Visit report: builder of cartoning and labelling machines.

They want a servo motor with its drive electronics built in, so that a long machine no longer needs a cabinet full of drives and a motor cable to every station. They expect to take 3,000 a year.

**Duty.** 2.2 Nm standing, 9.4 Nm peak for 0.4 s and 5,500 rpm, from a DC bus of 540 to 750 V, drawing 495 W on average. The belt drives pull 400 N across the middle of the shaft end. Bearings must last 20,000 hours at that load and top speed.

**Machine side, fixed.** Pad 82 mm square, 50 mm pilot bore, four M6 on a 95 mm circle. The clamping hubs need a plain shaft, 14 k6 and 30 mm long.

**Room.** Stations stand at 130 mm pitch, and anything that opens must open within that. At most 280 mm behind the pad and 170 mm above the pad's lower edge, without cable plugs. One fitter lifts it overhead: 6.5 kg at most. A version with a holding brake may follow in the same length.

**Cable, fixed.** One hybrid cable runs from unit to unit, up to 20 in a row, with bus, earth, 42 V control supply and data. Its plug has 2 mm power pins and a 4 mm peg at each end, and needs 80 N to hold it down on its seal. Fitters must lock it by hand, without tools. It must not be possible to swap the incoming and the outgoing plug.

**At the station.** Two standard M12 sockets for local signals. When a unit is replaced, its address and settings must pass to the new one without a computer.

**Surroundings.** Wiped and hosed down: IP65 with the plugs in. Air up to 40 °C, with paper dust, and nobody will clean filters. Electrical safety to IEC 61800-5-1.

## Design

### What the station asks of the motor

The hard numbers are torque in a small square, heat without moving air, and 750 V in a body that gets hosed down.

The 82 mm pad limits the stator. At 72 mm across it leaves 5 mm of housing at the flats. With a 42 mm rotor and a 76 mm stack, 2.2 Nm is a shear of 2.2 / (2π × 0.021² × 0.076) = 10 kPa in the air gap, which a motor cooled only by its casing can hold.

A 3:1 gear would allow a smaller motor, but that motor would have to turn at 16,500 rpm, with gear play and more grease to keep. The rotor shaft is the output.

### Where the electronics go

The boards need 178 mm of length at 69 mm width. Laid behind a 252 mm motor they make 430 mm, against 280 allowed. Beside the motor, the same build is 150 mm wide, against a pitch of 130. On top it is 150 mm high, against 170, so it goes there.

The housing therefore grows a flat deck. A tray stands on it with the boards inside, and a lid carries all connections. The tube's corners are relieved behind the flange, so the M6 heads can be reached.

### Winding for a bus that varies

Twelve teeth and eight poles give short coil heads. Each tooth carries 44 turns of 0.55 mm wire. I estimate the flux linkage at 0.125 Vs, still to be tested.

- Standing torque: 1.5 × 4 × 0.125 × 2.1 × √2 = 2.2 Nm at 2.1 A.
- Magnets at 100 °C lose about a tenth of the flux: 2.2 Nm then takes 2.3 A, and 10.2 A gives 9 Nm instead of 10, short of 9.4.
- Voltage at 5,500 rpm: 0.125 × 4 × 576 × √3 = 499 V peak between phases.
- With 2.2 Nm at that speed, resistance and inductance raise it to √((288 + 9)² + 36²) × √3 = 518 V.

That leaves 540 − 518 = 22 V, before the bridge's own drops, so full speed from 540 V isn't shown yet. With 66 turns of 0.45 mm wire the motor would need about 750 V, and reach only about 4,000 rpm at 540 V. The fewer turns raise the peak current from 6.8 to 10.2 A, a crest of 14.4 A. That is too much for a 10 A power module, so it is a 15 A type. The hot peak needs a crest of 15 A, all its rating, so it must be larger. The module's extra heat has to be worked out. Cold, both margins, in volts and in amperes, are under a tenth and rest on the estimated flux, so it must be measured before the turns are fixed.

Twelve teeth against eight poles cog 24 times a turn. The rotor is four packs, each turned a quarter of a cog (3.75°) further on one key, so their cogging cancels.

The sheets are M400-50A, stamped and bonded. The stator is shrunk into the housing with 0.09 mm of interference, of which about 0.04 is left at 100 °C. A dowel in a keyway backs it up.

### Shaft and bearings under 400 N

The load acts 32.5 mm ahead of the front bearing's centre, and the bearings stand 162.5 mm apart. The front one carries 400 × 195 / 162.5 = 480 N, the rear one 80 N. A 6203 with about 9.5 kN of dynamic rating lasts (9.5 / 0.48)³ = 7,750 million turns, or 23,500 hours at 5,500 rpm.

The front bearing floats against a wave spring. The rear 6201 is held by two retaining rings, so heat growth runs away from the encoder.

The C45 shaft is most stressed where its 14 mm end begins: 22 MPa bending and 17 MPa torsion, 38 MPa combined. Tripled for the sharp step, that is 114 MPa, against about 250 MPa for C45 in endless reversed bending. Stiffness and standard seats set its size.

### Getting heat out without a fan

A fan would draw in paper dust and break the sealing. Hot windings lose about 49 W standing at 2.3 A (3 × 2.1² × 2.4 Ω = 32 W cold). The outside is roughly 2 × (82 + 110) × 250 mm, or 0.096 m². At 10 W/m²K the winding alone warms it by about 51 K, to 91 °C in air of 40 °C, less what the flange takes. Iron, module and boards add their losses. A peak of 0.4 s puts 300 J into 0.21 kg of copper, about 4 K.

The power module is screwed through the tray into the deck, whose six ribs lead down to the motor tube; three of them lie under the module. Deck, tray and lid meet metal to metal, which carries heat and earth. Their seals lie in grooves: a 1.78 mm cord, 1.35 mm deep, squeezed by a quarter. The lid has 135 short pins, which add about 65 cm². A pad ties the processor to it.

### Castings at 3,000 a year

Housing, rear shield, rear cover, tray, lid and socket collars are die-cast in A380. An extruded tube would need its flange and deck joined on, with a joint in the heat path. Casting asks for draft and even walls: flutes in the housing's bore thin the heavy corners, and 0.6 mm is left on machined faces. Three slides form the nose, the bores and the hollow deck.

### Plugs locked by hand

Screws would need a tool. Each socket has instead a pressed stainless lever with two rollers that roll over the plug's pegs and draw them down about 5 mm. With the roller 3 mm short of dead centre, 80 N asks for 80 × 7.3 mm/rad = 0.58 Nm, or 18 N at a thumb tab 32 mm out, before friction. Shut, the rollers stand 2 mm past centre, so the seal's push holds the lever closed. A coding key in one socket stops the plug that has a rib, so the two plugs can't be swapped. The plug without a rib would still enter the other socket, but the ribbed one is then left without a place. Only on the last unit, which has one cable, could the mistake pass unseen. Power may come in through either socket; whether data may too is to be tested.

The power contacts are sleeves under the pocket's floor, out of a finger's reach. The earth sleeve runs higher and makes first.

### Twenty units and a live bus

495 W at 540 V is 0.92 A, so the first of 20 units carries 18.3 A on average, through 25 A contacts.

If a unit loses its bus at peak current, the winding returns ¾ × 0.00533 × 14.4² = 0.83 J. From 750 V, the 3 µF capacitor alone would rise to about 1,060 V, close to its 1,100. A clamp holds it to 985 V.

The current controller sits on the live side. Only optocouplers and an insulated gate supply cross to the circuits that people can touch. The current controller, optocouplers, gate supply and clamp aren't in the model yet.

### Leads, assembly and service

No cable runs outside the body. Three phase leads rise to a plug screwed to the deck, and the encoder lead to one on the rear shield. The boards' sockets come down on both.

The stator goes into the hot housing from behind, then the rotor with its shield, then the encoder and rear cover. The box is built up from above: tray, power board, connector board, control board, lid, sockets.

For service, a memory card under a cover with two screws carries the settings over. The address is set on a switch with six slides, under a slotted plug between the M12 sockets; the fitter copies their places from the old unit. A rotary switch with 16 places would be four short for 20 units. The switch stands on a raised header, about 7 mm below the opening, where a small screwdriver reaches it.

### Check against the brief

- **Torque, 2.2 and 9.4 Nm:** 2.2 not shown until all heat is summed, 9.4 missed with hot magnets until the module is larger; flux and heating to be tested.
- **5,500 rpm:** not shown at 540 V, where 22 V is left at 2.2 Nm; flux and torque at that speed are to be tested. A higher flux means fewer turns.
- **Bearing life:** met, 23,500 hours; grease life in a hot casing to be tested.
- **Pad, pilot, bolts, shaft end:** met, with 82 mm, 50 j6, four M6 on 95 mm and 14 k6 × 30.
- **Pitch 130 mm:** met, 116 mm with both levers open.
- **Length and height:** met, 252 mm and 150 mm.
- **Mass:** met, 5.5 of 6.5 kg.
- **Brake version:** a bay and a shaft seat are kept behind the stator; the brake is to be tested. The bay costs length in every unit without one.
- **20 units, 495 W:** met on average by contact rating; peaks that coincide and warming of the connector board to be tested.
- **Locking by hand:** met by geometry; hand force to be tested.
- **Coding:** met against a swap of both plugs; one plug alone still fits the wrong socket, where its data link is to be tested. If that fails, this socket needs its own coding.
- **M12 sockets, address and settings:** met, with two sockets, a switch and a memory card.
- **IP65, 40 °C:** to be tested, once the losses are summed; too hot a casing needs more surface.
- **IEC 61800-5-1:** to be tested. The gate supply's insulation suits mains with an earthed star point. It is not enough on corner-earthed mains, where the converter must change. Whether such mains occur is still to be asked of the buyer.

Two more trade-offs are mine. The power module shares its heat path with the stator. The single-turn encoder doesn't count whole turns while the power is off, so axes that need them must be homed.

### What holds up the release

The 44 turns and the size of the larger module rest on a flux that hasn't been measured. The module's losses at 2.3 A standing, and how warm they make it beside the stator's heat, are still to be worked out. Both hold up the release.

design.py (build123d, millimetres) builds the pieces and their assembly, and ends with product, the parts list, where each made piece names the folder of its shop programs. Its other words: bodies: what moves as one, the first standing still; joins: how the copies of a body hold; joints: a tree, each at 0 in the pose drawn; holds_by: the pair that keeps a setting, or hand, or load; stops: copies that meet at the end of a range; cables: drawn only; order: each copy with the way it comes from, and how far; show: about six seconds of the product at work; stands: false if it is held, hung or bolted down; mounted: what a wall, door or bench holds; yearly: how many are made in a year; spec: the ratings, loads, sizes and flows of such a product; drives: what moves each axis; tools: tool points with their payload. Part 1 of 3:

FILE: design.py
"""Servo motor with built-in drive: 82 flange, 2.2 Nm standing, 9.4 Nm peak, 5500 rpm, 540 to 750 V DC.

Places along the shaft (names ending in _X) count from the flange face.
Round motor parts are drawn along their own z, which points to the output end.
"""
from functools import cache
from math import atan2, copysign, cos, degrees, hypot, radians, sin, tan

from build123d import *


SIDES = (-1, 1)

# ---- Die casting and moulding
DRAFT, CORE_DRAFT, CORE_R = 1, 2, 0.8
STOCK = 0.6  # left on faces that are machined
GASKET, GASKET_FREE = 0.8, 1  # flat seals of the collars, clamped and as cut
SPONGE, SPONGE_FREE, SPONGE_WEB = 1, 1.5, 3.2  # seals of the two covers, of soft closed-cell NBR sponge: clamped, as cut, and their least width
COVER_FOOT, EAR_FOOT, FOOT_PLAY = 1.6, 2.6, 0.1  # the covers stand on feet, which set that squeeze and reach so far past each screw
LEAD_IN = 0.5
CLEAR = {3: 3.4, 4: 4.5, 5: 5.5, 6: 6.6}
PITCH = {3: 0.5, 4: 0.7, 5: 0.8, 12: 1}

# ---- Housing; the flange is an IEC 60072 face with a 50 j6 pilot and four M6 on a circle of 95
FLANGE, FLANGE_T, FLANGE_R = 82, 7.5, 7
AXIS = FLANGE / 2
BOLT_CIRCLE, PILOT_D, PILOT_H = 95, 50, 2.5
RECESS_D, RECESS_X = 41, -0.5
RELIEF_Y, RELIEF_Z, RELIEF_R = 28, 27, 6
BLOCK_X, JOINT_X = -159, -190
DECK_X, DECK_Z, DECK_T = -40, 49.5, 4.3
LUG_X, LUG_Z = -52, 38.3
EDGE_R, BLEND_R, DECK_R, WEB_T = 1.2, 2.2, 2.5, 2.8
SEAL_D, SEAL_BORE, SEAL_W, SEAL_X = 28, 16, 7, -8
THROAT_D, SEAT_X, HUB_X, HUB_R = 24, -10, -24.5, 24
BAY_R, HEAD_ROOM_R, FRONT_WALL = 36.9, 34.6, 4.6  # bay of the optional brake, room of the front coil heads
FLUTE, FLUTE_ANGLES, FLUTE_DRAFT = [(31, 8.5, 2.5), (40.8, 4.2, 3.5)], (31, 57.5), 0.55  # flutes that even out the wall of the tube
CORNER_POCKETS = [(29, -29, 12.6), (32, 25.5, 11)]  # y, z and diameter, in the rear block
SPIGOT_D, SPIGOT_L, SPIGOT_BORE, SPIGOT_PLAY = 75, 6, 68, 0.015
POCKET_X, POCKET_Y, POCKET_WIDE_Y, POCKET_WIDE_Z, POCKET_FLOOR_R, DECK_WALL = -45.4, 24, 32.3, 34, 43.5, 4
RIB_T, RIB_PITCH, RIBS = 4.6, 10.5, (-1, 0, 1, 2, 3, 4)  # ribs that take the power module's heat
LEAD_X, LEAD_WINDOW = -128, (14, 33)  # way of the motor leads
SHIELD_SCREWS = [(side * 36.3, z) for z in (40, -36.5) for side in SIDES]
DOWEL_AT, DOWEL_D, DOWEL_L, DOWEL_DEPTH, DOWEL_PLAY = (21.5, -37.4), 3, 10, 6, 0.03
STATOR_PIN_X, KEYWAY = -103.25, (3.1, 2.2)  # a second dowel, at the mouth of the seat, leads the stator in and keeps it from turning
DECK_THREAD, SHIELD_THREAD, SMALL_THREAD, LID_THREAD, LONG_THREAD = 11.5, 11.2, 6.8, 6.5, 8  # depths

# ---- Motor: 12 teeth, 8 poles
SHEET, SHEETS = 0.5, 152
STACK, STACK_X = SHEET * SHEETS, -35
STACK_MID_X, STACK_END_X = STACK_X - STACK / 2, STACK_X - STACK
STATOR_D, STATOR_BORE, YOKE_R = 72, 43, 31.5
SHRINK_FIT = 0.09  # 0.04 of it is left at 100 C
TEETH, TOOTH_W, TOOTH_NECK = 12, 6, 23.5
TOOTH_TIP = [(20, 4.2), (22.1, 4.7)]
LINER, COIL_IN, COIL_OUT, NEEDLE_LANE = 0.25, 24.3, 30.3, 1.6
TURNS, WEDGE_STEM, WEDGE_PLAY = 44, 1.45, 0.03
FORMER_T, FORMER_H, FORMER_WALL, FORMER_D = 3, 10.5, 1.5, 67
LINER_L = STACK + 5.6  # its ends lap into the formers: 3 from the wire to the iron, as over the tips of the teeth
SENSOR, SENSOR_R, SENSOR_TEETH, SENSOR_HOLE = (5, 3, 1.6), 27.3, (1, 2, 3), 2.4  # a thermistor in a coil head of each phase
COIL_LEADS, LEAD_D = [(27, -4), (27, 4)], 0.8
RING_BOARD_D, RING_BOARD_BORE = 70, 45
POLES, CORE_D, CORE_BORE, CORE_FIT, PACK_FIT = 8, 36, 19, 0.05, 0.03
PACKS, COGS = 4, 24  # each pack of the rotor stands a quarter of a cog further on, which cancels the cogging
PACK_SHEETS, PACK_L, SKEW = SHEETS // PACKS, STACK / PACKS, 360 / COGS / PACKS
NOTCH_STEP = 360 / PACKS + SKEW  # the sheet has a key notch for each pack
ROTOR_KEY, KEY_SEAT = (70, 4, 4), 2.5  # DIN 6885 A
MAGNET_T, MAGNET_ARC, ROTOR_D = 2.7, 38, 42
BALANCE_D, BALANCE_T, BALANCE_EDGE = 40, 4, 0.4

# ---- Shaft; its end is 14 k6 x 30 with a DIN 332 M5 centre hole
END_D, END_L, END_CHAMFER = 14, 30, 0.8
CENTRE_D, CENTRE_THREAD = 8.1, 12.5
FRONT_BEARING, FRONT_BEARING_X = (17, 40, 12), -23.5  # 6203, floating
REAR_BEARING, REAR_BEARING_X = (12, 32, 10), -185  # 6201, locating
K5, FLOAT = 0.01, 0.02  # bearing fits on the shaft and in the seats
COLLAR_D, BRAKE_SEAT_D, TAIL_D, TAIL_X = 21.5, 18, 11.8, -196
SHAFT_RING, SHAFT_GROOVE = (11.5, 17, 1), 1.1  # DIN 471 12 x 1
BORE_RING, BORE_GROOVE = (27.5, 33.7, 1.2), 1.3  # DIN 472 32 x 1.2
TAPER_D, TAPER_L, TAIL_THREAD = 8, 7.5, 21  # 1:3 seat of the encoder

# ---- Rear shield and cover
SHIELD_T, SHIELD_L, SHIELD_WALL, SHIELD_DRAFT = 6, 56, 7.5, 0.75
SHOULDER_Z, NECK_Y, NECK_Z, CHIN_Z = 30, 31.5, 35, 32.5
BULKHEAD_T, REAR_HUB_D, REAR_HUB_L, REAR_THROAT_D = 4.5, 44, 19, 27
COVER_T, COVER_DISH = 5, 1.2
ROOF_RIB = (6.8, 11.2)  # width and depth of the ribs that take the box's tail screws
COVER_SCREWS, COVER_BOSS = [(side * 26, z) for z in (43.5, -35.5) for side in SIDES], 3.3
ENCODER_D, ENCODER_L, ENCODER_ARM, ENCODER_SEAT = 36, 26, 25, 9
SENSE_X, SENSE_WINDOW, SENSE_R = -219, (10, 22), 3.5  # way of the encoder lead

# ---- Electronics box; heights count from each piece's own underside
BOX_FRONT_X, BOX_REAR_X, BOX_W, BOX_R = -41, -246, 80, 6
BOX_L, BOX_X = BOX_FRONT_X - BOX_REAR_X, (BOX_FRONT_X + BOX_REAR_X) / 2
TRAY_Z, TRAY_H, TRAY_FLOOR = AXIS + DECK_Z, 10, 3.5
LID_Z, LID_H, LID_SKIN = TRAY_Z + TRAY_H, 15.5, 2.5
STEP_X, LOW_H = -167.6, 7.5  # the connector deck behind the pin field
FRONT_SCREWS = [(-47, side * 34) for side in SIDES]
MID_SCREWS = [(-172.5, side * 35) for side in SIDES]
LID_SCREWS = [(-47, side * 22.5) for side in SIDES]
TAIL_SCREWS = [(-241.5, side * 12) for side in SIDES]
# Deck, tray and lid meet metal to metal; a seal lies in a groove in each face of the tray, squeezed by a quarter
CORD, GROOVE_W, GROOVE_DEPTH = 1.78, 2.381, 1.35
RIM_INSET, TRAY_LAND, LID_LAND = 2.2, 2.3, 1.3  # from the middle of the upper groove to the outside, and to the rooms of tray and lid
SLEEVE_D, SLEEVE_BORE, SLEEVE_OUT, SLEEVE_SEAT, SLEEVE_FIT = 6, 4.3, 2, 3, 0.02  # hollow dowels round the middle screws locate all three
TRAY_WINDOW = (-121, -162.5, 49)  # for the motor plug and the bus capacitor
NOTCH_X, NOTCH_Y, NOTCH_H, SPOT_H, SUNK_H, MID_H = -53.3, 17, 5.5, 4.2, 2, 4.5
PIN_D, PIN_H, PIN_PITCH, PIN_X, PIN_DRAFT = 5, 3.2, 8.15, -50.3, 4
PIN_ROWS = [range(3, 7), *[range(10)] * 12, (0, 1, 2, 3, 7, 8, 9), (0, 1, 8, 9)]
PORTS_X, TOWER_W, TOWER_H, TOWER_TOP, TOWER_BULGE = (-234, -204, -185), 18, 30, 6, 20.5
PORT_BORE, PORT_DEPTH, PORT_THREAD, PORT_FLOOR = 11, 13.5, 6.5, 8  # M12 x 1 socket, IEC 61076-2-101; depths from the top
PORT_SEAL, PORT_GROOVE, PORT_GROOVE_AT = (8.2, 1.5), (8.6, 2.1), 10.3  # one O-ring seals in the bore, one on the floor takes the plug's nose
LAMP_X, LAMP_D = -218, 2
CARD_X, PLINTH_H = -168, 21
HOOD_BASE, HOOD_FOOT, HOOD_H, HOOD_WALL = (14.5, 37), 5, 27.3, 1.6
HOOD_PLAN, HOOD_DRAFT = [(3.9, 17), (5.7, 10.5)], 2.5
HOOD_EAR, EAR_D, EAR_H = (7.9, 13.6), 7.2, 6
HOOD_EARS = [(side * HOOD_EAR[0], side * HOOD_EAR[1]) for side in SIDES]
HOOD_SCREWS = [(CARD_X + x, y) for x, y in HOOD_EARS]
CARD = (1.4, 24, 32)  # MMC
CAP_D, PLUG_D, CAP_H, CAP_THREAD, CAP_SEAL = 14.5, 16, 3.2, 6, (12, 1.2)
SWITCH, SLIDES, SLIDE_PITCH = (5.6, 8.9, 23), 6, 1.27  # the address switch ends below the switch plug's thread

# ---- Hybrid sockets and their levers
SOCKET_X, SOCKET_Y, SOCKET_Z = -212.5, 27, LID_Z + LOW_H + GASKET
FRAME_L, FRAME_W, FRAME_H, FRAME_WALL, FRAME_FLOOR = 66, 23, 14, 1.6, 2
SOCKET_WINDOW, SOCKET_SCREW, COLLAR_PAD = (38, 14), 24, 6
INSERT_L, INSERT_W, INSERT_H, INSERT_EAR, INSERT_DRAFT = 38, 18, 21.5, 2, 0.6
INSERT_EAR_R, INSERT_WEB, INSERT_R, LIMITER = 4.2, (6.5, 8.5), 0.9, (3.2, 4.8)
INSERT_POCKETS = [(8.4, 0, 17.4, 14.4), (-7, -4, 8.4, 6.2), (-7, 4, 8.4, 6.2), (-15.4, 1.2, 4, 11.6)]
SHROUD_L, SHROUD_H, SHROUD_GAP = 3.4, 23, 1.6  # the data section stands proud at the rear
RIM_NOTCHES, RIM_NOTCH_H = [*((12.5, side * 8, 5.5, 5) for side in SIDES), (18, 1.5, 5, 7)], 1.2
PANEL_L, PANEL_TOP, PANEL_DEPTH = 10, 17.5, 0.4
CONTACTS = [(14, 0), (8, 0), (2, 0), (-7.2, -4), (-7.2, 4)]  # L+, L-, earth, 42 V, 0 V
CONTACT_D, CONTACT_SLEEVE, MATING_PIN = 2.2, (3, 7.3), 2  # each is a sleeve that ends under the pocket's floor, out of a finger's reach
EARTH_LEAD = INSERT_WEB[1] - CONTACT_SLEEVE[1]  # the earth sleeve runs up to the floor, and makes first
CELL_W = 4.8  # under the floor each contact has a cell of its own
INSERT_CELLS = [*((x, y, CELL_W, INSERT_POCKETS[0][3]) for x, y in CONTACTS[:3]), *INSERT_POCKETS[1:]]
CONTACT_HOLE, DATA_AT, DATA_PITCH, DATA_PIN_L = 1.7, (-15.4, 1.2), 2.54, 8
DATA_PINS = [(DATA_AT[0], DATA_AT[1] + DATA_PITCH * (k - 1.5)) for k in range(4)]
KEY_AT, KEY_W, KEY_T, KEY_H, KEY_PLAY = -15, 5, 2.2, 20, 0.1
KEY_GATE = (1.8, 0.6)  # room behind the key for the mark of its gate
PIVOT_H, PIVOT_D, PIVOT_SHANK, PIVOT_FIT, PIVOT_SEAT, PIVOT_HEAD = 8.5, 4, 3, 0.025, 4.5, 5.6
PIVOT_PAD = (9.6, 13.3)  # milled square, for the friction washer and the pin's shoulder
LEVER_T, LEVER_GAP, LEVER_BEND, LEVER_LEAN = 1.52, 0.7, 4, 37
LEVER_SWING = 41  # shut, the rollers stand 2 past the centre of the plug's pins
OPEN_STOP, SHUT_STOP, STOP_PLAY = (-10.8, -5.8), (5.8, 9), 0.1  # lugs on the collar's ends, under the lever's heel and under its lobe
LEVER_SET = (0, 16)
# The lever's own y runs up its web, and its z from the web along the arms
WEB_Z, WEB_LOW, WEB_HIGH = -19, 5.5, 14
TAB_TOP, TAB_ROOT, TAB_TIP, TAB_R = 26, 20, 16, 5
JOGGLE, JOGGLE_AT, JOGGLE_ANGLE, JOGGLE_R, JOGGLE_CORNER = 3, (13.5, -3.6), 38, 2.5, 3  # the rollers stand 0.5 outside the collar's rim, and let the plug by
ROLLER_AT, HOOK_R = (18, 0.8), 4.1
BACK, BACK_R, LOBE_R, LOBE_TOP, LOBE_CORNER, THROAT_R = 21, 7, 5.5, 6.5, 4, 1.2  # the throat takes the plug's pins of 4, which the rollers draw down
JIG_HOLE_AT, JIG_HOLE_D = (7.4, -4.4), 2.4
BEAD_L, BEAD_Y, BEAD_R, BEAD_H = 52, 8.7, 2, 0.9
ROLLER_D, ROLLER_W, ROLLER_PIN_D, ROLLER_TAIL_D = 8, 3.3, 4, 3
ROLLER_BORE, ROLLER_SINK = 4.2, (6.2, 0.9)

# ---- Boards
BOARD_T, BOARD_W, BOARD_Z, SPACER_H = 1.6, 69, 99.3, 7
BOARD_TOP = BOARD_Z + BOARD_T
CONTROL_Z = BOARD_TOP + SPACER_H
POWER_BOARD_X, CONTROL_BOARD_X, LINK_BOARD_X = (-57, -151), (-57, -127), (-153, -234.5)
SPACERS = [(x, side * 30) for x in (-61.5, -122) for side in SIDES]
BOARD_SCREWS, EARTH_SCREWS = [(-190, side * 13) for side in SIDES], [(-229, side * 14) for side in SIDES]
BUSH_FLANGE, BUSH_SPIGOT, BUSH_SEAT, BUSH_PLAY = (6, 1.5), (4.5, BOARD_T + 0.1), 1, 0.1  # earth bushes, which also locate the connector board
MODULE_X, MODULE, MODULE_ROW, MODULE_SEAT = -98, (22.7, 36, 3.1), 13.5, 5.2
SEAT_PLAN = (18.4, 41)  # narrower than the module: its leads stand 3.7 from the tray
MODULE_SCREWS = [(MODULE_X, side * 16.5) for side in SIDES]
POWER_PITCH, GATE_PITCH, MODULE_HOLE, MODULE_ACCESS = 5.1, 1.7, 0.9, 6.5
GATE_PINS = [*(-17 + 5.6 * k + GATE_PITCH * j for k in range(3) for j in range(2)), *(GATE_PITCH * k for k in range(11))]
POWER_PINS = [POWER_PITCH * k for k in range(3, -4, -1)]
MOTOR_WAYS = [-2 * POWER_PITCH, -POWER_PITCH, 0, 7.6, 2 * POWER_PITCH]  # U, V, W and the thermistor
RING_PAD_R, LEAD_ANGLE = 30.9, degrees(atan2(*COIL_LEADS[1][::-1]))
RING_PADS = [(-RING_PAD_R * cos(angle), RING_PAD_R * sin(angle)) for angle in (radians(360 / TEETH * k + LEAD_ANGLE) for k in (1, 2, 3))]
# The plugs of motor and encoder are screwed to deck and shield, and the boards' sockets come down on them
MOTOR_PLUG, SENSE_PLUG, PLUG_EAR, PLUG_FOOT = (26, 9), (18, 6.5), 1.6, 12
MOTOR_EARS, SENSE_EARS = [(0, side * 20.5) for side in SIDES], [(side * 8.5, 0) for side in SIDES]
MOTOR_PLUG_SCREWS, SENSE_PLUG_SCREWS = [(LEAD_X + x, y) for x, y in MOTOR_EARS], [(SENSE_X + x, y) for x, y in SENSE_EARS]
HEADER_X, HEADER_WAYS, HEADER_PITCH = -61.5, 4, 2.54
BUS_LINK_X, BUS_LINK_Y, BUS_LINK_SPAN, BUS_LINK_W, BUS_LINK_T = -152, 27, 11, 6, 1
TERMINAL_D, TERMINAL_H, TERMINAL_HOLE, TERMINAL_SPIGOT = 6, 3, 4.4, (4.2, 1.4)
CAPACITOR_X, CAPACITOR, CAPACITOR_PITCH, CAPACITOR_HOLE = -134, (24.5, 31.5, 14), 27.5, 1.2  # it hangs under the power board, behind the stator's heat
CAPACITOR_PINS = [(CAPACITOR_X, side * CAPACITOR_PITCH / 2) for side in SIDES]
BARRIER_X, BARRIER_SLOT = -72, (1.6, 9)  # parts the live side of the power board from the control board's; a slot lies under the gate supply
CONVERTER_AT, CONVERTER, CONVERTER_ROOM = (BARRIER_X, -17.75), (22, 7.5, 12.5), (23.5, 9.5)  # the gate supply stands through the control board
CONVERTER_ROW = CONVERTER_AT[1] - 1.85
RIBBON_X = (-123, -158.5)
CHIP_AT, CHIP, CHIP_PAD, PAD_SQUEEZE = (-92, 0), (10, 1.4), 1.5, 0.4

UP = (Align.CENTER, Align.CENTER, Align.MIN)
DOWN = (Align.CENTER, Align.CENTER, Align.MAX)


def level(z):
    return Plane.XY.offset(z)


def across(x):
    """The plane square to the shaft at x; its own x and y are the product's y and z."""
    return Plane.YZ.offset(x)


def both_sides(half):
    """A whole outline from the corners on its right."""
    return [*half, *((-u, *rest) for u, *rest in reversed(half))]


def outline(corners):
    """A sketch through corners (u, v) or (u, v, radius)."""
    with BuildSketch() as sketch:
        points = [c[:2] for c in corners]
        clockwise = sum(a[0] * b[1] - a[1] * b[0] for a, b in zip(points, points[1:] + points[:1])) < 0
        Polygon(*(points[::-1] if clockwise else points), align=None)
        for u, v, *radius in corners:
            if radius and radius[0]:
                fillet(sketch.vertices().sort_by_distance((u, v, 0))[0], radius[0])
    return sketch.sketch


def turned(profile):
    """A solid of revolution about z through (radius, z)."""
    with BuildPart() as part:
        with BuildSketch(Plane.XZ):
            add(outline(profile))
        revolve(axis=Axis.Z)
    return part.part


def tap_drill(size, depth):
    """Depth of the full tap drill under a blind thread."""
    return depth + 2.5 * PITCH[size]


def blind_thread(size, depth):
    """A tapped hole from z = 0 downward, with its drill's point."""
    r, floor = (size - PITCH[size]) / 2, tap_drill(size, depth)
    return turned([(0, 1), (size / 2, 1), (size / 2, -depth), (r, -depth), (r, -floor), (0, -floor - r * tan(radians(20)))])


def drafted(sketch, z0, z1, angle, edge=0):
    """The sketch at height z0, drawn to z1, where its edge may be rounded; it narrows on the way by a positive angle."""
    with BuildPart() as prism:
        extrude(level(z0) * sketch, amount=abs(z1 - z0), dir=(0, 0, z1 - z0))
        walls = [face for face in prism.faces() if abs(face.normal_at().Z) < 0.5]
        draft(walls, level(z0), angle if z1 > z0 else -angle)
        if edge:
            fillet(prism.faces().sort_by(Axis.Z)[-1 if z1 > z0 else 0].edges(), edge)
    return prism.part


def plate(x0, x1, width, radius, y=0):
    """A rounded rectangle between two places along the shaft."""
    with BuildSketch() as sketch:
        with Locations(((x0 + x1) / 2, y)):
            RectangleRounded(abs(x1 - x0), width, radius)
    return sketch.sketch


def discs(places, diameter):
    with BuildSketch() as sketch:
        with Locations(*places):
            Circle(diameter / 2)
    return sketch.sketch


# ======== Housing: origin in the middle of the flange face
def relief(corners, floor):
    """A corner relief on the +y side, from its outline in x and z; floor is the height of its hollow edge."""
    with BuildPart() as part:
        add(drafted(outline([(x, -z, r) for x, z, r in corners]), RELIEF_Y, AXIS + 3, -DRAFT).rotate(Axis.X, -90))
        fillet(part.edges().filter_by(Axis.X).sort_by_distance((BLOCK_X / 2, RELIEF_Y, floor))[0], RELIEF_R)
        rear = part.faces().sort_by(Axis.X)[0]
        fillet([e for e in rear.edges() if e.center().Y < AXIS and e.center().Z > -AXIS - 2], 2)
    return part.part


def deck_blend():
    """The front of the deck runs round into the top and the sides of the motor tube."""
    with BuildPart() as blend:
        with BuildSketch(across(DECK_X - 0.1)):
            RectangleRounded(2 * RELIEF_Y, FLANGE, EDGE_R)
        tube = extrude(amount=BLEND_R + 1)
        with BuildSketch(across(DECK_X - 0.1)):
            Rectangle(2 * (RELIEF_Y + BLEND_R) + 0.2, FLANGE + 2 * BLEND_R + 0.2)
        extrude(amount=-1)
        fillet(tube.faces().sort_by(Axis.X)[0].edges(), BLEND_R)
        split(bisect_by=level(RELIEF_Z - 0.5))
    return blend.part


@cache
def housing_skin():
    """The outside as cast: the die parts at y = 0, with slides in front, behind and on top."""
    below, above, ceiling = -AXIS - 4, DECK_Z + 2, DECK_Z - DECK_T
    upper = [(-FLANGE_T, RELIEF_Z, 0), (BLOCK_X, RELIEF_Z, 0), (BLOCK_X, ceiling, 0), (LUG_X, ceiling, 2.5), (LUG_X, LUG_Z, 1), (DECK_X, LUG_Z, 1), (DECK_X, above, 0), (-FLANGE_T, above, 0)]
    lower = [(-FLANGE_T, -RELIEF_Z, 0), (BLOCK_X, -RELIEF_Z, 0), (BLOCK_X, below, 0), (-FLANGE_T, below, 0)]
    with BuildPart() as skin:
        with BuildSketch(across(STOCK)):
            add(outline([(0, -AXIS - 1), (AXIS, -AXIS - 0.3), (AXIS, AXIS), (-AXIS, AXIS), (-AXIS, -AXIS - 0.3)]))
        extrude(amount=JOINT_X - 2 * STOCK)
        with BuildSketch(Plane.XZ):
            add(outline([(DECK_X + 0.2, AXIS), (DECK_X + 0.02, DECK_Z + STOCK), (JOINT_X - STOCK, DECK_Z + STOCK), (JOINT_X - STOCK, AXIS)]))
        extrude(amount=AXIS, both=True)
        for cut in relief(upper, RELIEF_Z), relief(lower, -RELIEF_Z):
            add([cut, cut.mirror(Plane.XZ)], mode=Mode.SUBTRACT)
        # Rounds along the reliefs
        along = skin.edges().filter_by(Axis.X)
        fillet([e for e in along if e.length > 100 and abs(e.center().Y) > AXIS - 0.1 and abs(e.center().Z) < RELIEF_Z + 1], EDGE_R)
        along = skin.edges().filter_by(Axis.X)
        fillet([e for e in along if abs(abs(e.center().Y) - RELIEF_Y) < 0.01 and abs(abs(e.center().Z) - AXIS) < 1 and e.length > 20], EDGE_R)
        # Corners of the deck, the web under each of its lugs, and its blend
        with BuildSketch(level(LUG_Z - 1)):
            with Locations((DECK_X, 0)):
                Rectangle(2 * DECK_R, FLANGE + 2)
            Rectangle(-2 * LUG_X, FLANGE - 2 * DECK_R, mode=Mode.SUBTRACT)
            add(discs([(DECK_X - DECK_R - 0.1, side * (AXIS - DECK_R + 0.05)) for side in SIDES], 2 * DECK_R), mode=Mode.SUBTRACT)
        extrude(amount=DECK_Z, mode=Mode.SUBTRACT)
        web = drafted(plate(DECK_X - 0.05, LUG_X + 0.05, LUG_Z - RELIEF_Z + 6, 1, -(LUG_Z + RELIEF_Z) / 2), RELIEF_Y, RELIEF_Y + WEB_T, DRAFT, 0.5).rotate(Axis.X, -90)
        add([web, web.mirror(Plane.XZ), deck_blend()])
        # Corners of the flange, and the pilot
        with BuildSketch(across(STOCK)):
            with GridLocations(FLANGE + 2, FLANGE + 2, 2, 2):
                Rectangle(2 * FLANGE_R + 2, 2 * FLANGE_R + 2)
            RectangleRounded(FLANGE, FLANGE, FLANGE_R, mode=Mode.SUBTRACT)
        extrude(amount=-FLANGE_T - 1 - STOCK, mode=Mode.SUBTRACT)
        with BuildSketch(across(STOCK)):
            Circle(PILOT_D / 2 + STOCK)
        extrude(amount=PILOT_H, taper=3)
    return skin.part


@cache
def housing_bore_core():
    """The slide that forms the bores and flutes, with four ribs round the bearing hub."""
    seat_r, rear = FRONT_BEARING[1] / 2 - 0.35, JOINT_X - STOCK
    profile = [(0, rear), (SPIGOT_D / 2 - 0.3, rear), (SPIGOT_D / 2 - 0.45, JOINT_X + SPIGOT_L), (BAY_R, JOINT_X + SPIGOT_L + 0.5),
               (STATOR_D / 2 + 0.1, STACK_END_X - 2), (STATOR_D / 2 - 0.3, STACK_END_X), (STATOR_D / 2 - 0.95, STACK_X), (HEAD_ROOM_R, STACK_X),
               (HEAD_ROOM_R - 0.4, -FRONT_WALL, 2), (HUB_R + 0.6, -FRONT_WALL, 2), (HUB_R, HUB_X, 1), (seat_r + 1, HUB_X), (seat_r, HUB_X + 1), (seat_r - 0.4, SEAT_X),
               (THROAT_D / 2, SEAT_X), (THROAT_D / 2 - 0.1, SEAL_X + 0.4), (0, SEAL_X + 0.4)]
    with BuildPart() as core:
        add(turned(profile).rotate(Axis.Y, 90))
        flute = drafted(outline([*FLUTE, *((u, -v, r) for u, v, r in reversed(FLUTE))]), rear, -FRONT_WALL - 0.4, FLUTE_DRAFT)
        with Locations(across(0)), Locations(*[Rot(0, 0, half + side * angle) for angle in FLUTE_ANGLES for half in (0, 180) for side in SIDES]):
            add(flute)
        for y, z, diameter in CORNER_POCKETS:
            with Locations(across(0)), Locations(*[(side * y, z) for side in SIDES]):
                add(turned([(0, rear), (diameter / 2, rear), (diameter / 2 - 0.6, BLOCK_X - 3.5, 1.5), (0, BLOCK_X - 3.5)]))
        with BuildSketch(across(1 - FRONT_WALL)):
            with PolarLocations((HUB_R + HEAD_ROOM_R) / 2, 4):
                Rectangle(13, 4.5)
        extrude(amount=-17, taper=CORE_DRAFT, mode=Mode.SUBTRACT)
    return core.part


@cache
def housing_deck_core():
    """The slide that hollows the deck down to the motor tube, and opens the way for the leads."""
    top, rear = DECK_Z + STOCK, JOINT_X + DECK_WALL
    with BuildPart() as core:
        add(drafted(plate(POCKET_X, BLOCK_X - 12, 2 * POCKET_Y, 3), top, 25, CORE_DRAFT))
        add(drafted(plate(BLOCK_X - DECK_WALL, rear, 2 * POCKET_WIDE_Y, 2), top, POCKET_WIDE_Z, CORE_DRAFT))
        with BuildSketch(across(0)):
            Circle(POCKET_FLOOR_R)
        extrude(amount=JOINT_X, mode=Mode.SUBTRACT)
        for screw in MODULE_SCREWS:
            add(drafted(discs([screw], 7), top, 25, -CORE_DRAFT), mode=Mode.SUBTRACT)
        for x, y in MID_SCREWS:  # these carry the seal round the screws
            add(drafted(plate(x - MID_REACH - 1.6, x + MID_REACH + 1.6, 2 * MID_REACH + 3.2, 5, y), top, 25, -DRAFT), mode=Mode.SUBTRACT)
        for x, y in MOTOR_PLUG_SCREWS:
            add(drafted(plate(x - 3.5, x + 3.5, 12, 3, y + copysign(2.5, y)), top, 25, -CORE_DRAFT), mode=Mode.SUBTRACT)
        for k in RIBS:
            x = MODULE_X + k * RIB_PITCH
            add(drafted(plate(x - RIB_T / 2, x + RIB_T / 2, FLANGE, 1), top, 25, -CORE_DRAFT), mode=Mode.SUBTRACT)
        add(drafted(plate(LEAD_X + LEAD_WINDOW[0] / 2, LEAD_X - LEAD_WINDOW[0] / 2, LEAD_WINDOW[1], 3), top, 28, CORE_DRAFT))
        for screw in FRONT_SCREWS:
            add(drafted(discs([screw], 3.6), top, top - 8, 3))
        for screw in MID_SCREWS:
            add(drafted(discs([screw], SLEEVE_D - 0.8), top, DECK_Z - SLEEVE_SEAT + 0.2, 3))
            add(drafted(discs([screw], 3.1), DECK_Z - SLEEVE_SEAT + 0.2, top - 12, CORE_DRAFT))
    return core.part


def housing_nose_core():
    """The slide that forms the recess and the seal's bore."""
    profile = [(0, PILOT_H + STOCK), (RECESS_D / 2 - 0.3, PILOT_H + STOCK), (RECESS_D / 2 - 0.5, RECESS_X + 0.4), (SEAL_D / 2 - 0.3, RECESS_X + 0.4),
               (SEAL_D / 2 - 0.6, SEAL_X + 0.4), (0, SEAL_X + 0.4)]
    return turned(profile).rotate(Axis.Y, 90)


@cache
def housing_casting():
    with BuildPart() as casting:
        add(housing_skin())
        for core in housing_bore_core(), housing_deck_core(), housing_nose_core():
            add(core, mode=Mode.SUBTRACT)
    return casting.part


def make_housing():
    seat_r = (FRONT_BEARING[1] + FLOAT) / 2
    bores = [(0, JOINT_X - 1), (SPIGOT_D / 2 + 1 + LEAD_IN, JOINT_X - 1), (SPIGOT_D / 2, JOINT_X + LEAD_IN), (SPIGOT_D / 2, JOINT_X + SPIGOT_L + 0.5),
             (STATOR_D / 2, JOINT_X + SPIGOT_L + 0.5), (STATOR_D / 2, STACK_X), (seat_r, STACK_X), (seat_r, SEAT_X), (THROAT_D / 2 - 0.5, SEAT_X), (THROAT_D / 2 - 0.5, SEAL_X),
             (SEAL_D / 2, SEAL_X), (SEAL_D / 2, RECESS_X - LEAD_IN), (SEAL_D / 2 + LEAD_IN, RECESS_X), (RECESS_D / 2, RECESS_X), (RECESS_D / 2, PILOT_H - LEAD_IN),
             (RECESS_D / 2 + LEAD_IN, PILOT_H), (PILOT_D / 2 - LEAD_IN, PILOT_H), (PILOT_D / 2, PILOT_H - LEAD_IN), (PILOT_D / 2, 0), (FLANGE, 0), (FLANGE, 5), (0, 5)]
    with BuildPart() as housing:
        add(housing_casting())
        # Underside, deck and joint face
        with Locations((JOINT_X, 0, -AXIS)):
            Box(-JOINT_X + 5, 2 * FLANGE, AXIS + DECK_Z, align=(Align.MIN, Align.CENTER, Align.MIN), mode=Mode.INTERSECT)
        add(turned(bores).rotate(Axis.Y, 90), mode=Mode.SUBTRACT)
        with Locations(across(0)), PolarLocations(BOLT_CIRCLE / 2, 4, 45):
            Cylinder(CLEAR[6] / 2, FLANGE_T + 1, align=DOWN, mode=Mode.SUBTRACT)
        with Locations(level(DECK_Z)):
            with Locations(*FRONT_SCREWS):
                Cylinder(5 / 2, DECK_Z - LUG_Z + 1, align=DOWN, mode=Mode.SUBTRACT)
            with Locations(*MID_SCREWS):
                add(blind_thread(4, DECK_THREAD), mode=Mode.SUBTRACT)
                Cylinder((SLEEVE_D + DOWEL_PLAY) / 2, SLEEVE_SEAT, align=DOWN, mode=Mode.SUBTRACT)
            with Locations(*MODULE_SCREWS, *MOTOR_PLUG_SCREWS):
                add(blind_thread(3, LONG_THREAD), mode=Mode.SUBTRACT)
            with Locations((STATOR_PIN_X, 0)):
                Cylinder(DOWEL_D / 2, DECK_Z - STATOR_D / 2 + 1, align=DOWN, mode=Mode.SUBTRACT)
        with Locations(*[Location((JOINT_X, y, z), (0, -90, 0)) for y, z in SHIELD_SCREWS]):
            add(blind_thread(4, SHIELD_THREAD), mode=Mode.SUBTRACT)
        with Locations(Location((JOINT_X, *DOWEL_AT), (0, -90, 0))):
            add(turned([(0, 1), (DOWEL_D / 2, 1), (DOWEL_D / 2, -DOWEL_DEPTH - 0.5), (0, -DOWEL_DEPTH - 1)]), mode=Mode.SUBTRACT)
    return housing.part


# ======== Rear shield and cover: origin on the axis, in the joint face; z points to the output end, y up
def shield_outline(inset=0.0, top=DECK_Z):
    """Section of the encoder room: the corners give way to the screws, under a ledge that carries the tray."""
    side, neck, ledge = AXIS - inset, NECK_Y - inset, DECK_Z - DECK_T + inset
    half = [(neck, inset - AXIS, 2), (neck, inset - CHIN_Z, 2), (side, inset - SHOULDER_Z, 2), (side, SHOULDER_Z - inset, 2), (neck, NECK_Z - inset, 4),
            (neck, ledge, 1), (side, ledge, 1), (side, top, 0)]
    return outline([*half, *((-u, v, r) for u, v, r in reversed(half))])


def shield_room():
    """The mouth of the encoder room, between the bosses of the cover's screws and the ribs of the roof."""
    side, neck, boss = AXIS - SHIELD_WALL - 0.7, NECK_Y - 4.2, COVER_SCREWS[1][0] - COVER_BOSS
    low, high = COVER_SCREWS[2][1] + COVER_BOSS, COVER_SCREWS[0][1] - COVER_BOSS
    roof, crest, (outer, inner) = DECK_Z - 4.5, DECK_Z - ROOF_RIB[1], (TAIL_SCREWS[1][1] - side * ROOF_RIB[0] / 2 for side in SIDES)
    half = [(boss, 4.8 - AXIS, 1.5), (boss, low, 2.3), (neck, low, 1), (neck + 2, 3.6 - CHIN_Z, 2), (side, 3.4 - SHOULDER_Z, 2), (side, SHOULDER_Z - 3.2, 2.5), (neck, NECK_Z - 3.2, 3),
            (neck, high, 1.5), (boss, high, 3), (boss, roof, 1.5), (outer, roof, 1.5), (outer, crest, 1.5), (inner, crest, 1.5), (inner, roof, 1.5)]
    return outline([*half, *((-u, v, r) for u, v, r in reversed(half))])


def shield_leads():
    """Pins that core the bosses out from the joint face"""
    return [drafted(discs([screw], 4), STOCK, -10, 3) for screw in COVER_SCREWS]


@cache
def shield_casting():
    seat_r, rear = REAR_BEARING[1] / 2 - 0.3, -SHIELD_L - STOCK
    with BuildPart() as shield:
        add(drafted(outline([(AXIS, -AXIS, 1.5), (AXIS, DECK_Z + 1.2), (-AXIS, DECK_Z + 1.2), (-AXIS, -AXIS, 1.5)]), STOCK, -SHIELD_T, DRAFT))
        add(drafted(shield_outline(0.15, DECK_Z + 1.05), -SHIELD_T, rear, SHIELD_DRAFT))
        add(drafted(shield_room(), rear, -BULKHEAD_T, DRAFT), mode=Mode.SUBTRACT)
        for side in SIDES:
            add(drafted(discs([(side * ENCODER_ARM, 0)], 8.5), -BULKHEAD_T, -ENCODER_SEAT - STOCK, 3))
        add(shield_leads(), mode=Mode.SUBTRACT)
        # Spigot and bearing hub
        add(turned([(SPIGOT_D / 2 + 0.6, STOCK), (SPIGOT_D / 2 + 0.4, SPIGOT_L + STOCK), (SPIGOT_BORE / 2, SPIGOT_L + STOCK), (SPIGOT_BORE / 2 - 0.3, STOCK)]))
        add(turned([(0, STOCK), (REAR_HUB_D / 2 + 0.6, STOCK), (REAR_HUB_D / 2, REAR_HUB_L + STOCK), (0, REAR_HUB_L + STOCK)]))
        with BuildSketch(level(STOCK)):
            with PolarLocations(27, 6, 30):
                Rectangle(16, 3.5)
        extrude(amount=SPIGOT_L - 1.5, taper=3)
        floor = REAR_BEARING_X - JOINT_X + 0.4
        add(turned([(0, REAR_HUB_L + STOCK), (seat_r, REAR_HUB_L + STOCK), (seat_r - 0.4, floor), (REAR_THROAT_D / 2 + 0.2, floor), (REAR_THROAT_D / 2, STOCK),
                    (REAR_THROAT_D / 2 + 0.2, -BULKHEAD_T), (0, -BULKHEAD_T)]), mode=Mode.SUBTRACT)
    return shield.part


def make_rear_shield():
    seat_r, spigot_r, floor = (REAR_BEARING[1] + FLOAT) / 2, SPIGOT_D / 2 - SPIGOT_PLAY, REAR_BEARING_X - JOINT_X
    ring = floor + REAR_BEARING[2]
    with BuildPart() as shield:
        add(shield_casting())
        with Locations((0, DECK_Z, -SHIELD_L)):
            Box(2 * FLANGE, 2 * FLANGE, SHIELD_L + REAR_HUB_L, align=(Align.CENTER, Align.MAX, Align.MIN), mode=Mode.INTERSECT)
        # Joint face, which is set with flange sealant; spigot; bearing seat with its ring groove
        add(turned([(FLANGE, 0), (spigot_r, 0), (spigot_r, SPIGOT_L - LEAD_IN), (spigot_r - LEAD_IN, SPIGOT_L), (SPIGOT_BORE / 2 - 1, SPIGOT_L),
                    (SPIGOT_BORE / 2 - 1, REAR_HUB_L), (FLANGE, REAR_HUB_L)]), mode=Mode.SUBTRACT)
        add(turned([(0, floor), (seat_r, floor), (seat_r, ring), (BORE_RING[1] / 2, ring), (BORE_RING[1] / 2, ring + BORE_GROOVE), (seat_r, ring + BORE_GROOVE),
                    (seat_r, REAR_HUB_L - LEAD_IN), (seat_r + LEAD_IN, REAR_HUB_L), (0, REAR_HUB_L)]), mode=Mode.SUBTRACT)
        with Locations(*SHIELD_SCREWS):
            Cylinder(CLEAR[4] / 2, SHIELD_T + 1, align=DOWN, mode=Mode.SUBTRACT)
        with Locations(DOWEL_AT):
            add(turned([(0, 1), ((DOWEL_D + DOWEL_PLAY) / 2, 1), ((DOWEL_D + DOWEL_PLAY) / 2, 1 - DOWEL_DEPTH), (0, 0.5 - DOWEL_DEPTH)]), mode=Mode.SUBTRACT)
        with Locations(*[Location((u, v, -SHIELD_L), (180, 0, 0)) for u, v in COVER_SCREWS]):
            add(blind_thread(3, SMALL_THREAD), mode=Mode.SUBTRACT)
        with Locations(*[(side * ENCODER_ARM, 0, -ENCODER_SEAT) for side in SIDES]):
            Cylinder(5.5, 1, align=DOWN, mode=Mode.SUBTRACT)
            Cylinder(3 / 2, ENCODER_SEAT + 1, align=UP, mode=Mode.SUBTRACT)
        with BuildSketch(Plane.XZ.offset(-DECK_Z)):
            with Locations((0, SENSE_X - JOINT_X)):
                RectangleRounded(SENSE_WINDOW[1], SENSE_WINDOW[0], SENSE_R)
        extrude(amount=ROOF_RIB[1] + 1.3, mode=Mode.SUBTRACT)
        with Locations(*[Location((y, DECK_Z, x - JOINT_X), (-90, 0, 0)) for x, y in TAIL_SCREWS]):
            add(blind_thread(3, LONG_THREAD), mode=Mode.SUBTRACT)
        with Locations(*[Location((y, DECK_Z, x - JOINT_X), (-90, 0, 0)) for x, y in SENSE_PLUG_SCREWS]):
            Cylinder(3 / 2, SMALL_THREAD, align=DOWN, mode=Mode.SUBTRACT)
    return shield.part


def cover_outline():
    return shield_outline(0.8, DECK_Z - 0.1)


def cover_dish():
    return drafted(shield_room(), 0, -COVER_DISH, 5, 0.6)


def screw_corners(screws, radius):
    """The corners of a cover, from its edge to so far inside each screw."""
    with BuildSketch() as sketch:
        with Locations(*[(u + copysign(AXIS - radius, u), v + copysign(AXIS - radius, v)) for u, v in screws]):
            RectangleRounded(FLANGE, FLANGE, radius)
    return sketch.sketch


def inside_screws(inset=0.0):
    """A square on its tip, whose sides pass through the rear cover's screws, or so far inside them."""
    (side, high), (_, low) = COVER_SCREWS[1::2]
    with BuildSketch() as sketch:
        with Locations((0, (high + low) / 2)):
            RegularPolygon(side + (high - low) / 2 - inset / cos(radians(45)), 4)
    return sketch.sketch


def make_rear_cover():
    feet = (cover_outline() & screw_corners(COVER_SCREWS, COVER_FOOT)) - inside_screws()
    with BuildPart() as cover:
        add(drafted(cover_outline(), 0, -COVER_T, CORE_DRAFT))
        add([drafted(foot, 0, SPONGE, 3) for foot in feet.faces()])
        add(cover_dish(), mode=Mode.SUBTRACT)
        for screw in COVER_SCREWS:
            add(drafted(discs([screw], 6.4), -COVER_T, -2, 4), mode=Mode.SUBTRACT)
            for z in -2, SPONGE:
                add(drafted(discs([screw], CLEAR[3]), 0, z, -3), mode=Mode.SUBTRACT)
    return cover.part


def gasket(sketch, thickness):
    """A flat seal as cut, about the middle of its gap."""
    with BuildPart() as seal:
        extrude(sketch, amount=thickness / 2, both=True)
    return seal.part


def cover_gasket_outline():
    """It passes inside the cover's screws and feet, and there laps over the corners of the room."""
    with BuildSketch() as sketch:
        add(cover_outline())
        add(shield_room() & inside_screws(COVER_FOOT + FOOT_PLAY + SPONGE_WEB), mode=Mode.SUBTRACT)
        add(screw_corners(COVER_SCREWS, COVER_FOOT + FOOT_PLAY), mode=Mode.SUBTRACT)
    return sketch.sketch


def make_cover_gasket():
    return gasket(cover_gasket_outline(), SPONGE_FREE)


# ======== Stator
def stator_teeth():
    """The first tooth lies along x."""
    flank = [*TOOTH_TIP, (TOOTH_NECK, TOOTH_W / 2), (YOKE_R + 1, TOOTH_W / 2)]
    with BuildSketch() as sketch:
        with PolarLocations(0, TEETH):
            add(outline([*flank, *((u, -v) for u, v in reversed(flank))]))
    return sketch.sketch


def stator_outline(diameter):
    with BuildSketch() as sketch:
        Circle(diameter / 2)
        Circle(YOKE_R, mode=Mode.SUBTRACT)
        add(stator_teeth())
        Circle(STATOR_BORE / 2, mode=Mode.SUBTRACT)
    return sketch.sketch


def make_stator_lamination():
    with BuildPart() as lamination:
        with BuildSketch():
            add(stator_outline(STATOR_D + SHRINK_FIT))
            with Locations((0, STATOR_D / 2)):  # keyway, behind a tooth
                RectangleRounded(KEYWAY[0], 2 * KEYWAY[1], 0.3, mode=Mode.SUBTRACT)
        extrude(amount=SHEET)
    return lamination.part


def make_coil_former():
    """Covers the ends of the teeth; its walls keep the coil heads from the rotor and the housing."""
    with BuildPart() as former:
        with BuildSketch():
            add(stator_outline(FORMER_D))
            Circle(STATOR_BORE / 2 + 0.3, mode=Mode.SUBTRACT)
        extrude(amount=FORMER_T)
        add(turned([(YOKE_R, FORMER_T), (FORMER_D / 2, FORMER_T), (FORMER_D / 2 - 0.15, FORMER_H), (YOKE_R + 0.15, FORMER_H)]))
        with BuildSketch(level(FORMER_T)):
            with PolarLocations(TOOTH_NECK - FORMER_WALL / 2, TEETH):
                Rectangle(FORMER_WALL, TOOTH_W)
        extrude(amount=FORMER_H - FORMER_T - 2, taper=DRAFT)
    return former.part


def slot_flank(inset):
    """Corners of a tooth's flank, so far into the slot: on the tip's edge, at the neck and past the floor."""
    (tip_u, tip_v), half = TOOTH_TIP[1], TOOTH_W / 2
    slope = atan2(tip_v - half, TOOTH_NECK - tip_u)
    return [(tip_u + inset * sin(slope), tip_v + inset * cos(slope)), (TOOTH_NECK + inset * tan(slope / 2), half + inset), (YOKE_R + 1, half + inset)]


def about_slot(corners):
    """Corners on one flank and their mirror images on the other, with the middle of the slot along x."""
    side = [Vector(u, v).rotate(Axis.Z, -180 / TEETH) for u, v in corners]
    return [*((p.X, p.Y) for p in side), *((p.X, -p.Y) for p in reversed(side))]


def make_slot_liner():
    """Aramid paper on the floor of the slot that lies along x, and along both flanks up to the tips of the teeth."""
    with BuildPart() as liner:
        with BuildSketch():
            add(outline(about_slot([slot_flank(LINER)[0], *slot_flank(0)])))
            Circle(YOKE_R, mode=Mode.INTERSECT)
            add(outline(about_slot(slot_flank(LINER))) & Circle(YOKE_R - LINER, mode=Mode.PRIVATE), mode=Mode.SUBTRACT)
        extrude(amount=LINER_L / 2, both=True)
    return liner.part


def wedge_corners():
    """The head shuts the slot behind the tips of the teeth, and the stem parts its two coils."""
    tip, neck, _ = slot_flank(LINER + WEDGE_PLAY)
    stem = lambda u: (u, u * tan(radians(180 / TEETH)) - WEDGE_STEM / 2 / cos(radians(180 / TEETH)))
    return about_slot([tip, neck, (COIL_IN - WEDGE_PLAY, neck[1]), stem(COIL_IN - WEDGE_PLAY), stem(COIL_OUT)])


def make_slot_wedge():
    with BuildPart() as wedge:
        extrude(outline(wedge_corners()), amount=LINER_L / 2, both=True)
    return wedge.part


def coil_size(r):
    """Half the width and half the length of a coil, so far from the axis."""
    wide = r * tan(radians(180 / TEETH)) - NEEDLE_LANE / 2
    return wide, STACK / 2 + FORMER_T + wide - TOOTH_W / 2 - LINER + 0.5


def make_coil():
    """Round the tooth that lies along x; both ends run back to the ring board."""
    half = TOOTH_W / 2 + LINER
    with BuildPart() as coil:
        for r in COIL_IN, COIL_OUT:
            wide, long = coil_size(r)
            with BuildSketch(Plane.YZ.offset(r)):
                RectangleRounded(2 * wide, 2 * long, wide - half + 1.5)
        loft()
        with BuildSketch(Plane.YZ.offset(COIL_IN - 1)):
            RectangleRounded(2 * half, STACK + 2 * FORMER_T, 0.2)
        extrude(amount=COIL_OUT - COIL_IN + 2, mode=Mode.SUBTRACT)
        with Locations(*[(u, v, -STACK / 2 - FORMER_T) for u, v in COIL_LEADS]):
            Cylinder(LEAD_D / 2, FORMER_H - FORMER_T + BOARD_T + 0.8, align=DOWN)
    return coil.part


SENSOR_PLACES = [(SENSOR_R * cos(radians(360 / TEETH * k)), SENSOR_R * sin(radians(360 / TEETH * k))) for k in SENSOR_TEETH]
SENSOR_WAY = (-SENSOR_PLACES[1][0], SENSOR_PLACES[1][1])  # the ring board faces backward, so its x runs against the product's y


def make_ring_board():
    with BuildPart() as board:
        with BuildSketch():
            Circle(RING_BOARD_D / 2)
            Circle(RING_BOARD_BORE / 2, mode=Mode.SUBTRACT)
            with PolarLocations(0, TEETH), Locations(*COIL_LEADS):
                Circle(LEAD_D / 2 + 0.1, mode=Mode.SUBTRACT)
            add(discs([SENSOR_WAY], SENSOR_HOLE), mode=Mode.SUBTRACT)
        extrude(amount=BOARD_T)
    return board.part


# ======== Rotor
def shaft_profile(grinding=0.0):
    """Radius and place of the outside, from the output end; grinding is the stock on the journals."""
    end, seal = END_D / 2 + grinding, SEAL_BORE / 2 + grinding
    front, rear = (FRONT_BEARING[0] + K5) / 2 + grinding, (REAR_BEARING[0] + K5) / 2 + grinding
    core, core_x, core_end = (CORE_BORE + CORE_FIT) / 2 + grinding, STACK_X + BALANCE_T, STACK_END_X - BALANCE_T
    step, shoulder = SEAT_X + 0.5, REAR_BEARING_X + REAR_BEARING[2]
    return [(END_D / 2 - END_CHAMFER, END_L), (end, END_L - END_CHAMFER - grinding), (end, 0), (SEAL_BORE / 2 - 0.4, 0), (seal, -1), (seal, step), (front, step - 1),
            (front, FRONT_BEARING_X), (COLLAR_D / 2, FRONT_BEARING_X), (COLLAR_D / 2, core_x), (core, core_x), (core, core_end - 1), (BRAKE_SEAT_D / 2, core_end - 3),
            (BRAKE_SEAT_D / 2, shoulder), (rear, shoulder), (rear, REAR_BEARING_X - 2.5), (TAIL_D / 2, REAR_BEARING_X - 3.5), (TAIL_D / 2, TAIL_X + 0.5), (TAIL_D / 2 - 0.5, TAIL_X)]


KEY_FLOOR_R = (CORE_BORE + CORE_FIT) / 2 - KEY_SEAT

def make_rotor_key():
    """As it lies in its seat, on the shaft's +x side"""
    length, width, height = ROTOR_KEY
    with BuildPart() as key:
        with BuildSketch(across(KEY_FLOOR_R)):
            SlotOverall(length, width, rotation=90)
        extrude(amount=height)
    return key.part


def make_shaft():
    cone = (CENTRE_D - 5) / 2 / tan(radians(30))
    with BuildPart() as shaft:
        add(turned([(0, END_L), *shaft_profile(), (0, TAIL_X)]))
        with Locations((0, 0, REAR_BEARING_X)):
            add(ring(SHAFT_RING[0], END_D, -SHAFT_GROOVE), mode=Mode.SUBTRACT)
        with Locations((0, 0, END_L)):
            add(blind_thread(5, CENTRE_THREAD), mode=Mode.SUBTRACT)
            Cone(5 / 2, CENTRE_D / 2, cone, align=DOWN, mode=Mode.SUBTRACT)
        with Locations(Location((0, 0, TAIL_X), (180, 0, 0))):
            add(blind_thread(4, TAIL_THREAD), mode=Mode.SUBTRACT)
            add(turned([(0, 0), (TAPER_D / 2, 0), (TAPER_D / 2 - (TAPER_L + 1) / 6, -TAPER_L - 1), (0, -TAPER_L - 1)]), mode=Mode.SUBTRACT)
        with Locations((0, 0, STACK_MID_X)):
            add(make_rotor_key(), mode=Mode.SUBTRACT)
    return shaft.part


def rotor_outline():
    """The ribs on the rim space the magnets; a notch in the bore clocks each pack"""
    with BuildSketch() as sketch:
        Circle(CORE_D / 2)
        with PolarLocations(CORE_D / 2, POLES, 180 / POLES):
            Rectangle(1.6, 2)
        Circle((CORE_BORE + CORE_FIT - PACK_FIT) / 2, mode=Mode.SUBTRACT)
        with PolarLocations(KEY_FLOOR_R + ROTOR_KEY[2] / 2, PACKS, 0, PACKS * NOTCH_STEP):
            RectangleRounded(ROTOR_KEY[2] + 0.8, ROTOR_KEY[1] + 0.06, 0.3, mode=Mode.SUBTRACT)
    return sketch.sketch


def make_rotor_lamination():
    with BuildPart() as lamination:
        extrude(rotor_outline(), amount=SHEET)
    return lamination.part


def make_magnet():
    with BuildPart() as magnet:
        with BuildSketch(Plane.XZ.rotated((0, 0, -MAGNET_ARC / 2))):
            with Locations((CORE_D / 2, 0)):
                Rectangle(MAGNET_T, PACK_L, align=Align.MIN)
        revolve(axis=Axis.Z, revolution_arc=MAGNET_ARC)
    return magnet.part


def make_balance_ring():
    r, bore, edge = BALANCE_D / 2, CORE_BORE / 2, BALANCE_EDGE
    return turned([(bore, 0), (r, 0), (r, BALANCE_T - edge), (r - edge, BALANCE_T), (bore + edge, BALANCE_T), (bore, BALANCE_T - edge)])


# ======== Tray and lid: z = 0 on the underside, x counts from the flange face
def box_outline(inset=0.0):
    return plate(BOX_FRONT_X - inset, BOX_REAR_X + inset, BOX_W - 2 * inset, BOX_R - inset)


def both_halves(half):
    """A whole outline from the corners on its +y side."""
    return outline([*half, *((u, -v, r) for u, v, r in reversed(half))])


def round_screw(screw, side, reach, inner, outer):
    """Corners by which a line along the side of the box passes inside a screw."""
    x, y = screw
    return [(x + reach, side, outer), (x + reach, y - reach, inner), (x - reach, y - reach, inner), (x - reach, side, outer)]


MID_REACH, TAIL_REACH = SLEEVE_D / 2 + 2, CLEAR[3] / 2 + 2  # from a screw to the middle of a groove


@cache
def rim_line(inset=0.0):
    """Middle of the groove under the lid, which passes inside all screws; with an inset, the edge of a room."""
    side, front, rear = BOX_W / 2 - RIM_INSET - inset, BOX_FRONT_X - RIM_INSET - inset, BOX_REAR_X + RIM_INSET + inset
    (tail, tail_y), reach, notch_x, notch_y = TAIL_SCREWS[1], TAIL_REACH + inset, NOTCH_X - inset, NOTCH_Y - inset
    wide, tight = (1.5, 1.5) if inset else (3.5, 2.8)
    return both_halves([(front, notch_y, wide), (notch_x, notch_y, 4 + inset), (notch_x, side, wide), *round_screw(MID_SCREWS[1], side, MID_REACH + inset, 4, wide), (rear, side, 3.5),
                        (rear, tail_y + reach, tight), (tail + reach, tail_y + reach, 3), (tail + reach, tail_y - reach, 3), (rear, tail_y - reach, tight)])


@cache
def deck_line():
    """Middle of the groove under the tray."""
    side, front, (screw_x, screw_y) = BOX_W / 2 - RIM_INSET - 0.4, BOX_FRONT_X - RIM_INSET - 0.3, FRONT_SCREWS[1]
    return both_halves([(front, screw_y - MID_REACH, 4), (screw_x - MID_REACH, screw_y - MID_REACH, 4), (screw_x - MID_REACH, side, 4),
                        *round_screw(MID_SCREWS[1], side, MID_REACH, 3.7, 3.5), (TAIL_SCREWS[1][0] + MID_REACH, side, 6)])


def groove(line):
    with BuildSketch() as sketch:
        offset(line, GROOVE_W / 2)
        offset(line, -GROOVE_W / 2, mode=Mode.SUBTRACT)
    return sketch.sketch


def cord_seal(line):
    """A seal of round section along the middle of its groove."""
    path = line.face().outer_wire()
    start = path.edges().sort_by(SortBy.LENGTH)[-1]
    with BuildPart() as seal:
        with BuildSketch(Plane(start @ 0, z_dir=start % 0)):
            Circle(CORD / 2)
        sweep(path=path)
    return seal.part


def box_holes(small):
    with BuildSketch() as sketch:
        add(discs(FRONT_SCREWS, CLEAR[5]))
        add(discs(MID_SCREWS, CLEAR[4]))
        add(discs(small, CLEAR[3]))
    return sketch.sketch


def window(x, size, radius=3, y=0):
    return plate(x + size[0] / 2, x - size[0] / 2, size[1], radius, y)


def tray_room():
    return drafted(rim_line(TRAY_LAND), TRAY_H + STOCK, TRAY_FLOOR, 3, CORE_R)


def tray_windows():
    ears = (2 * SENSE_EARS[1][0] + 8.5, 8.5)
    return [drafted(shape, -STOCK, TRAY_FLOOR, -4) for shape in (plate(*TRAY_WINDOW, 3), window(SENSE_X, SENSE_WINDOW), window(SENSE_X, ears))]


def tray_pins():
    """They core the rim out at its screws"""
    top, (x, y) = TRAY_H + STOCK, FRONT_SCREWS[1]
    pins = [(FRONT_SCREWS + MID_SCREWS, 5, -STOCK), (TAIL_SCREWS, 3, TRAY_FLOOR), (LID_SCREWS, 2.3, TRAY_FLOOR + 1)]
    pockets = [drafted(window(x, (7, 4), 1.5, side * (y - 6)), top, TRAY_FLOOR, 3) for side in SIDES]
    return [*pockets, *(drafted(discs([screw], diameter), top, floor, CORE_DRAFT) for screws, diameter, floor in pins for screw in screws)]


BOSS_H = BOARD_Z - TRAY_Z
BUSH_FLOOR = BOSS_H - BUSH_FLANGE[1]


@cache
def tray_casting():
    top = TRAY_H + STOCK
    with BuildPart() as tray:
        add(drafted(box_outline(), top, -STOCK, CORE_DRAFT))
        add([tray_room(), *tray_windows(), *tray_pins()], mode=Mode.SUBTRACT)
        add(drafted(window(MODULE_X, SEAT_PLAN), TRAY_FLOOR, MODULE_SEAT + STOCK, 6))
        for boss in SPACERS + BOARD_SCREWS:
            add(drafted(discs([boss], 7), TRAY_FLOOR, BOSS_H + STOCK, 3))
        for boss in EARTH_SCREWS:
            add(drafted(discs([boss], 9), TRAY_FLOOR, BUSH_FLOOR + BUSH_SEAT, 3))
    return tray.part


def make_tray():
    with BuildPart() as tray:
        add(tray_casting())
        with Locations((BOX_X, 0, 0)):
            Box(BOX_L + 2, BOX_W + 2, TRAY_H, align=UP, mode=Mode.INTERSECT)
        extrude(groove(deck_line()), amount=GROOVE_DEPTH, mode=Mode.SUBTRACT)
        extrude(level(TRAY_H) * groove(rim_line()), amount=-GROOVE_DEPTH, mode=Mode.SUBTRACT)
        extrude(level(MODULE_SEAT) * window(MODULE_X, (SEAT_PLAN[0] + 2, SEAT_PLAN[1] + 2), 1), amount=1, mode=Mode.SUBTRACT)
        extrude(box_holes(TAIL_SCREWS + MODULE_SCREWS) + discs(MID_SCREWS, SLEEVE_D), amount=TRAY_H, mode=Mode.SUBTRACT)
        with Locations(level(BOSS_H)), Locations(*SPACERS, *BOARD_SCREWS):
            Cylinder(4, 1, align=UP, mode=Mode.SUBTRACT)
        extrude(level(BUSH_FLOOR) * discs(EARTH_SCREWS, BUSH_FLANGE[0] + BUSH_PLAY), amount=BUSH_SEAT, mode=Mode.SUBTRACT)
        with Locations(*SPACERS, *BOARD_SCREWS, *EARTH_SCREWS):  # through; both ends lie inside the seals
            Cylinder(3 / 2, 2 * TRAY_H, mode=Mode.SUBTRACT)
        with Locations(level(TRAY_H)), Locations(*LID_SCREWS):  # blind, as their heads lie outside
            add(blind_thread(3, LID_THREAD), mode=Mode.SUBTRACT)
    return tray.part


def make_box_gasket():
    """Moulded to the bends of its groove."""
    return cord_seal(rim_line())


def hood_outline():
    """Foot of the memory cover, with an ear at two opposite corners."""
    with BuildSketch() as sketch:
        RectangleRounded(*HOOD_BASE, 2)
        add(discs(HOOD_EARS, EAR_D))
    return sketch.sketch


def tower_outline():
    with BuildSketch() as sketch:
        with Locations(((PORTS_X[0] + PORTS_X[2]) / 2, 0)):
            SlotCenterToCenter(PORTS_X[2] - PORTS_X[0], TOWER_W + 0.6)
    return sketch.sketch


def converter_room():
    return window(CONVERTER_AT[0], CONVERTER_ROOM, 1, CONVERTER_AT[1])


SOCKET_SCREWS = [(SOCKET_X + end * SOCKET_SCREW, side * SOCKET_Y) for side in SIDES for end in SIDES]
CARD_SLOT = (6, 30)
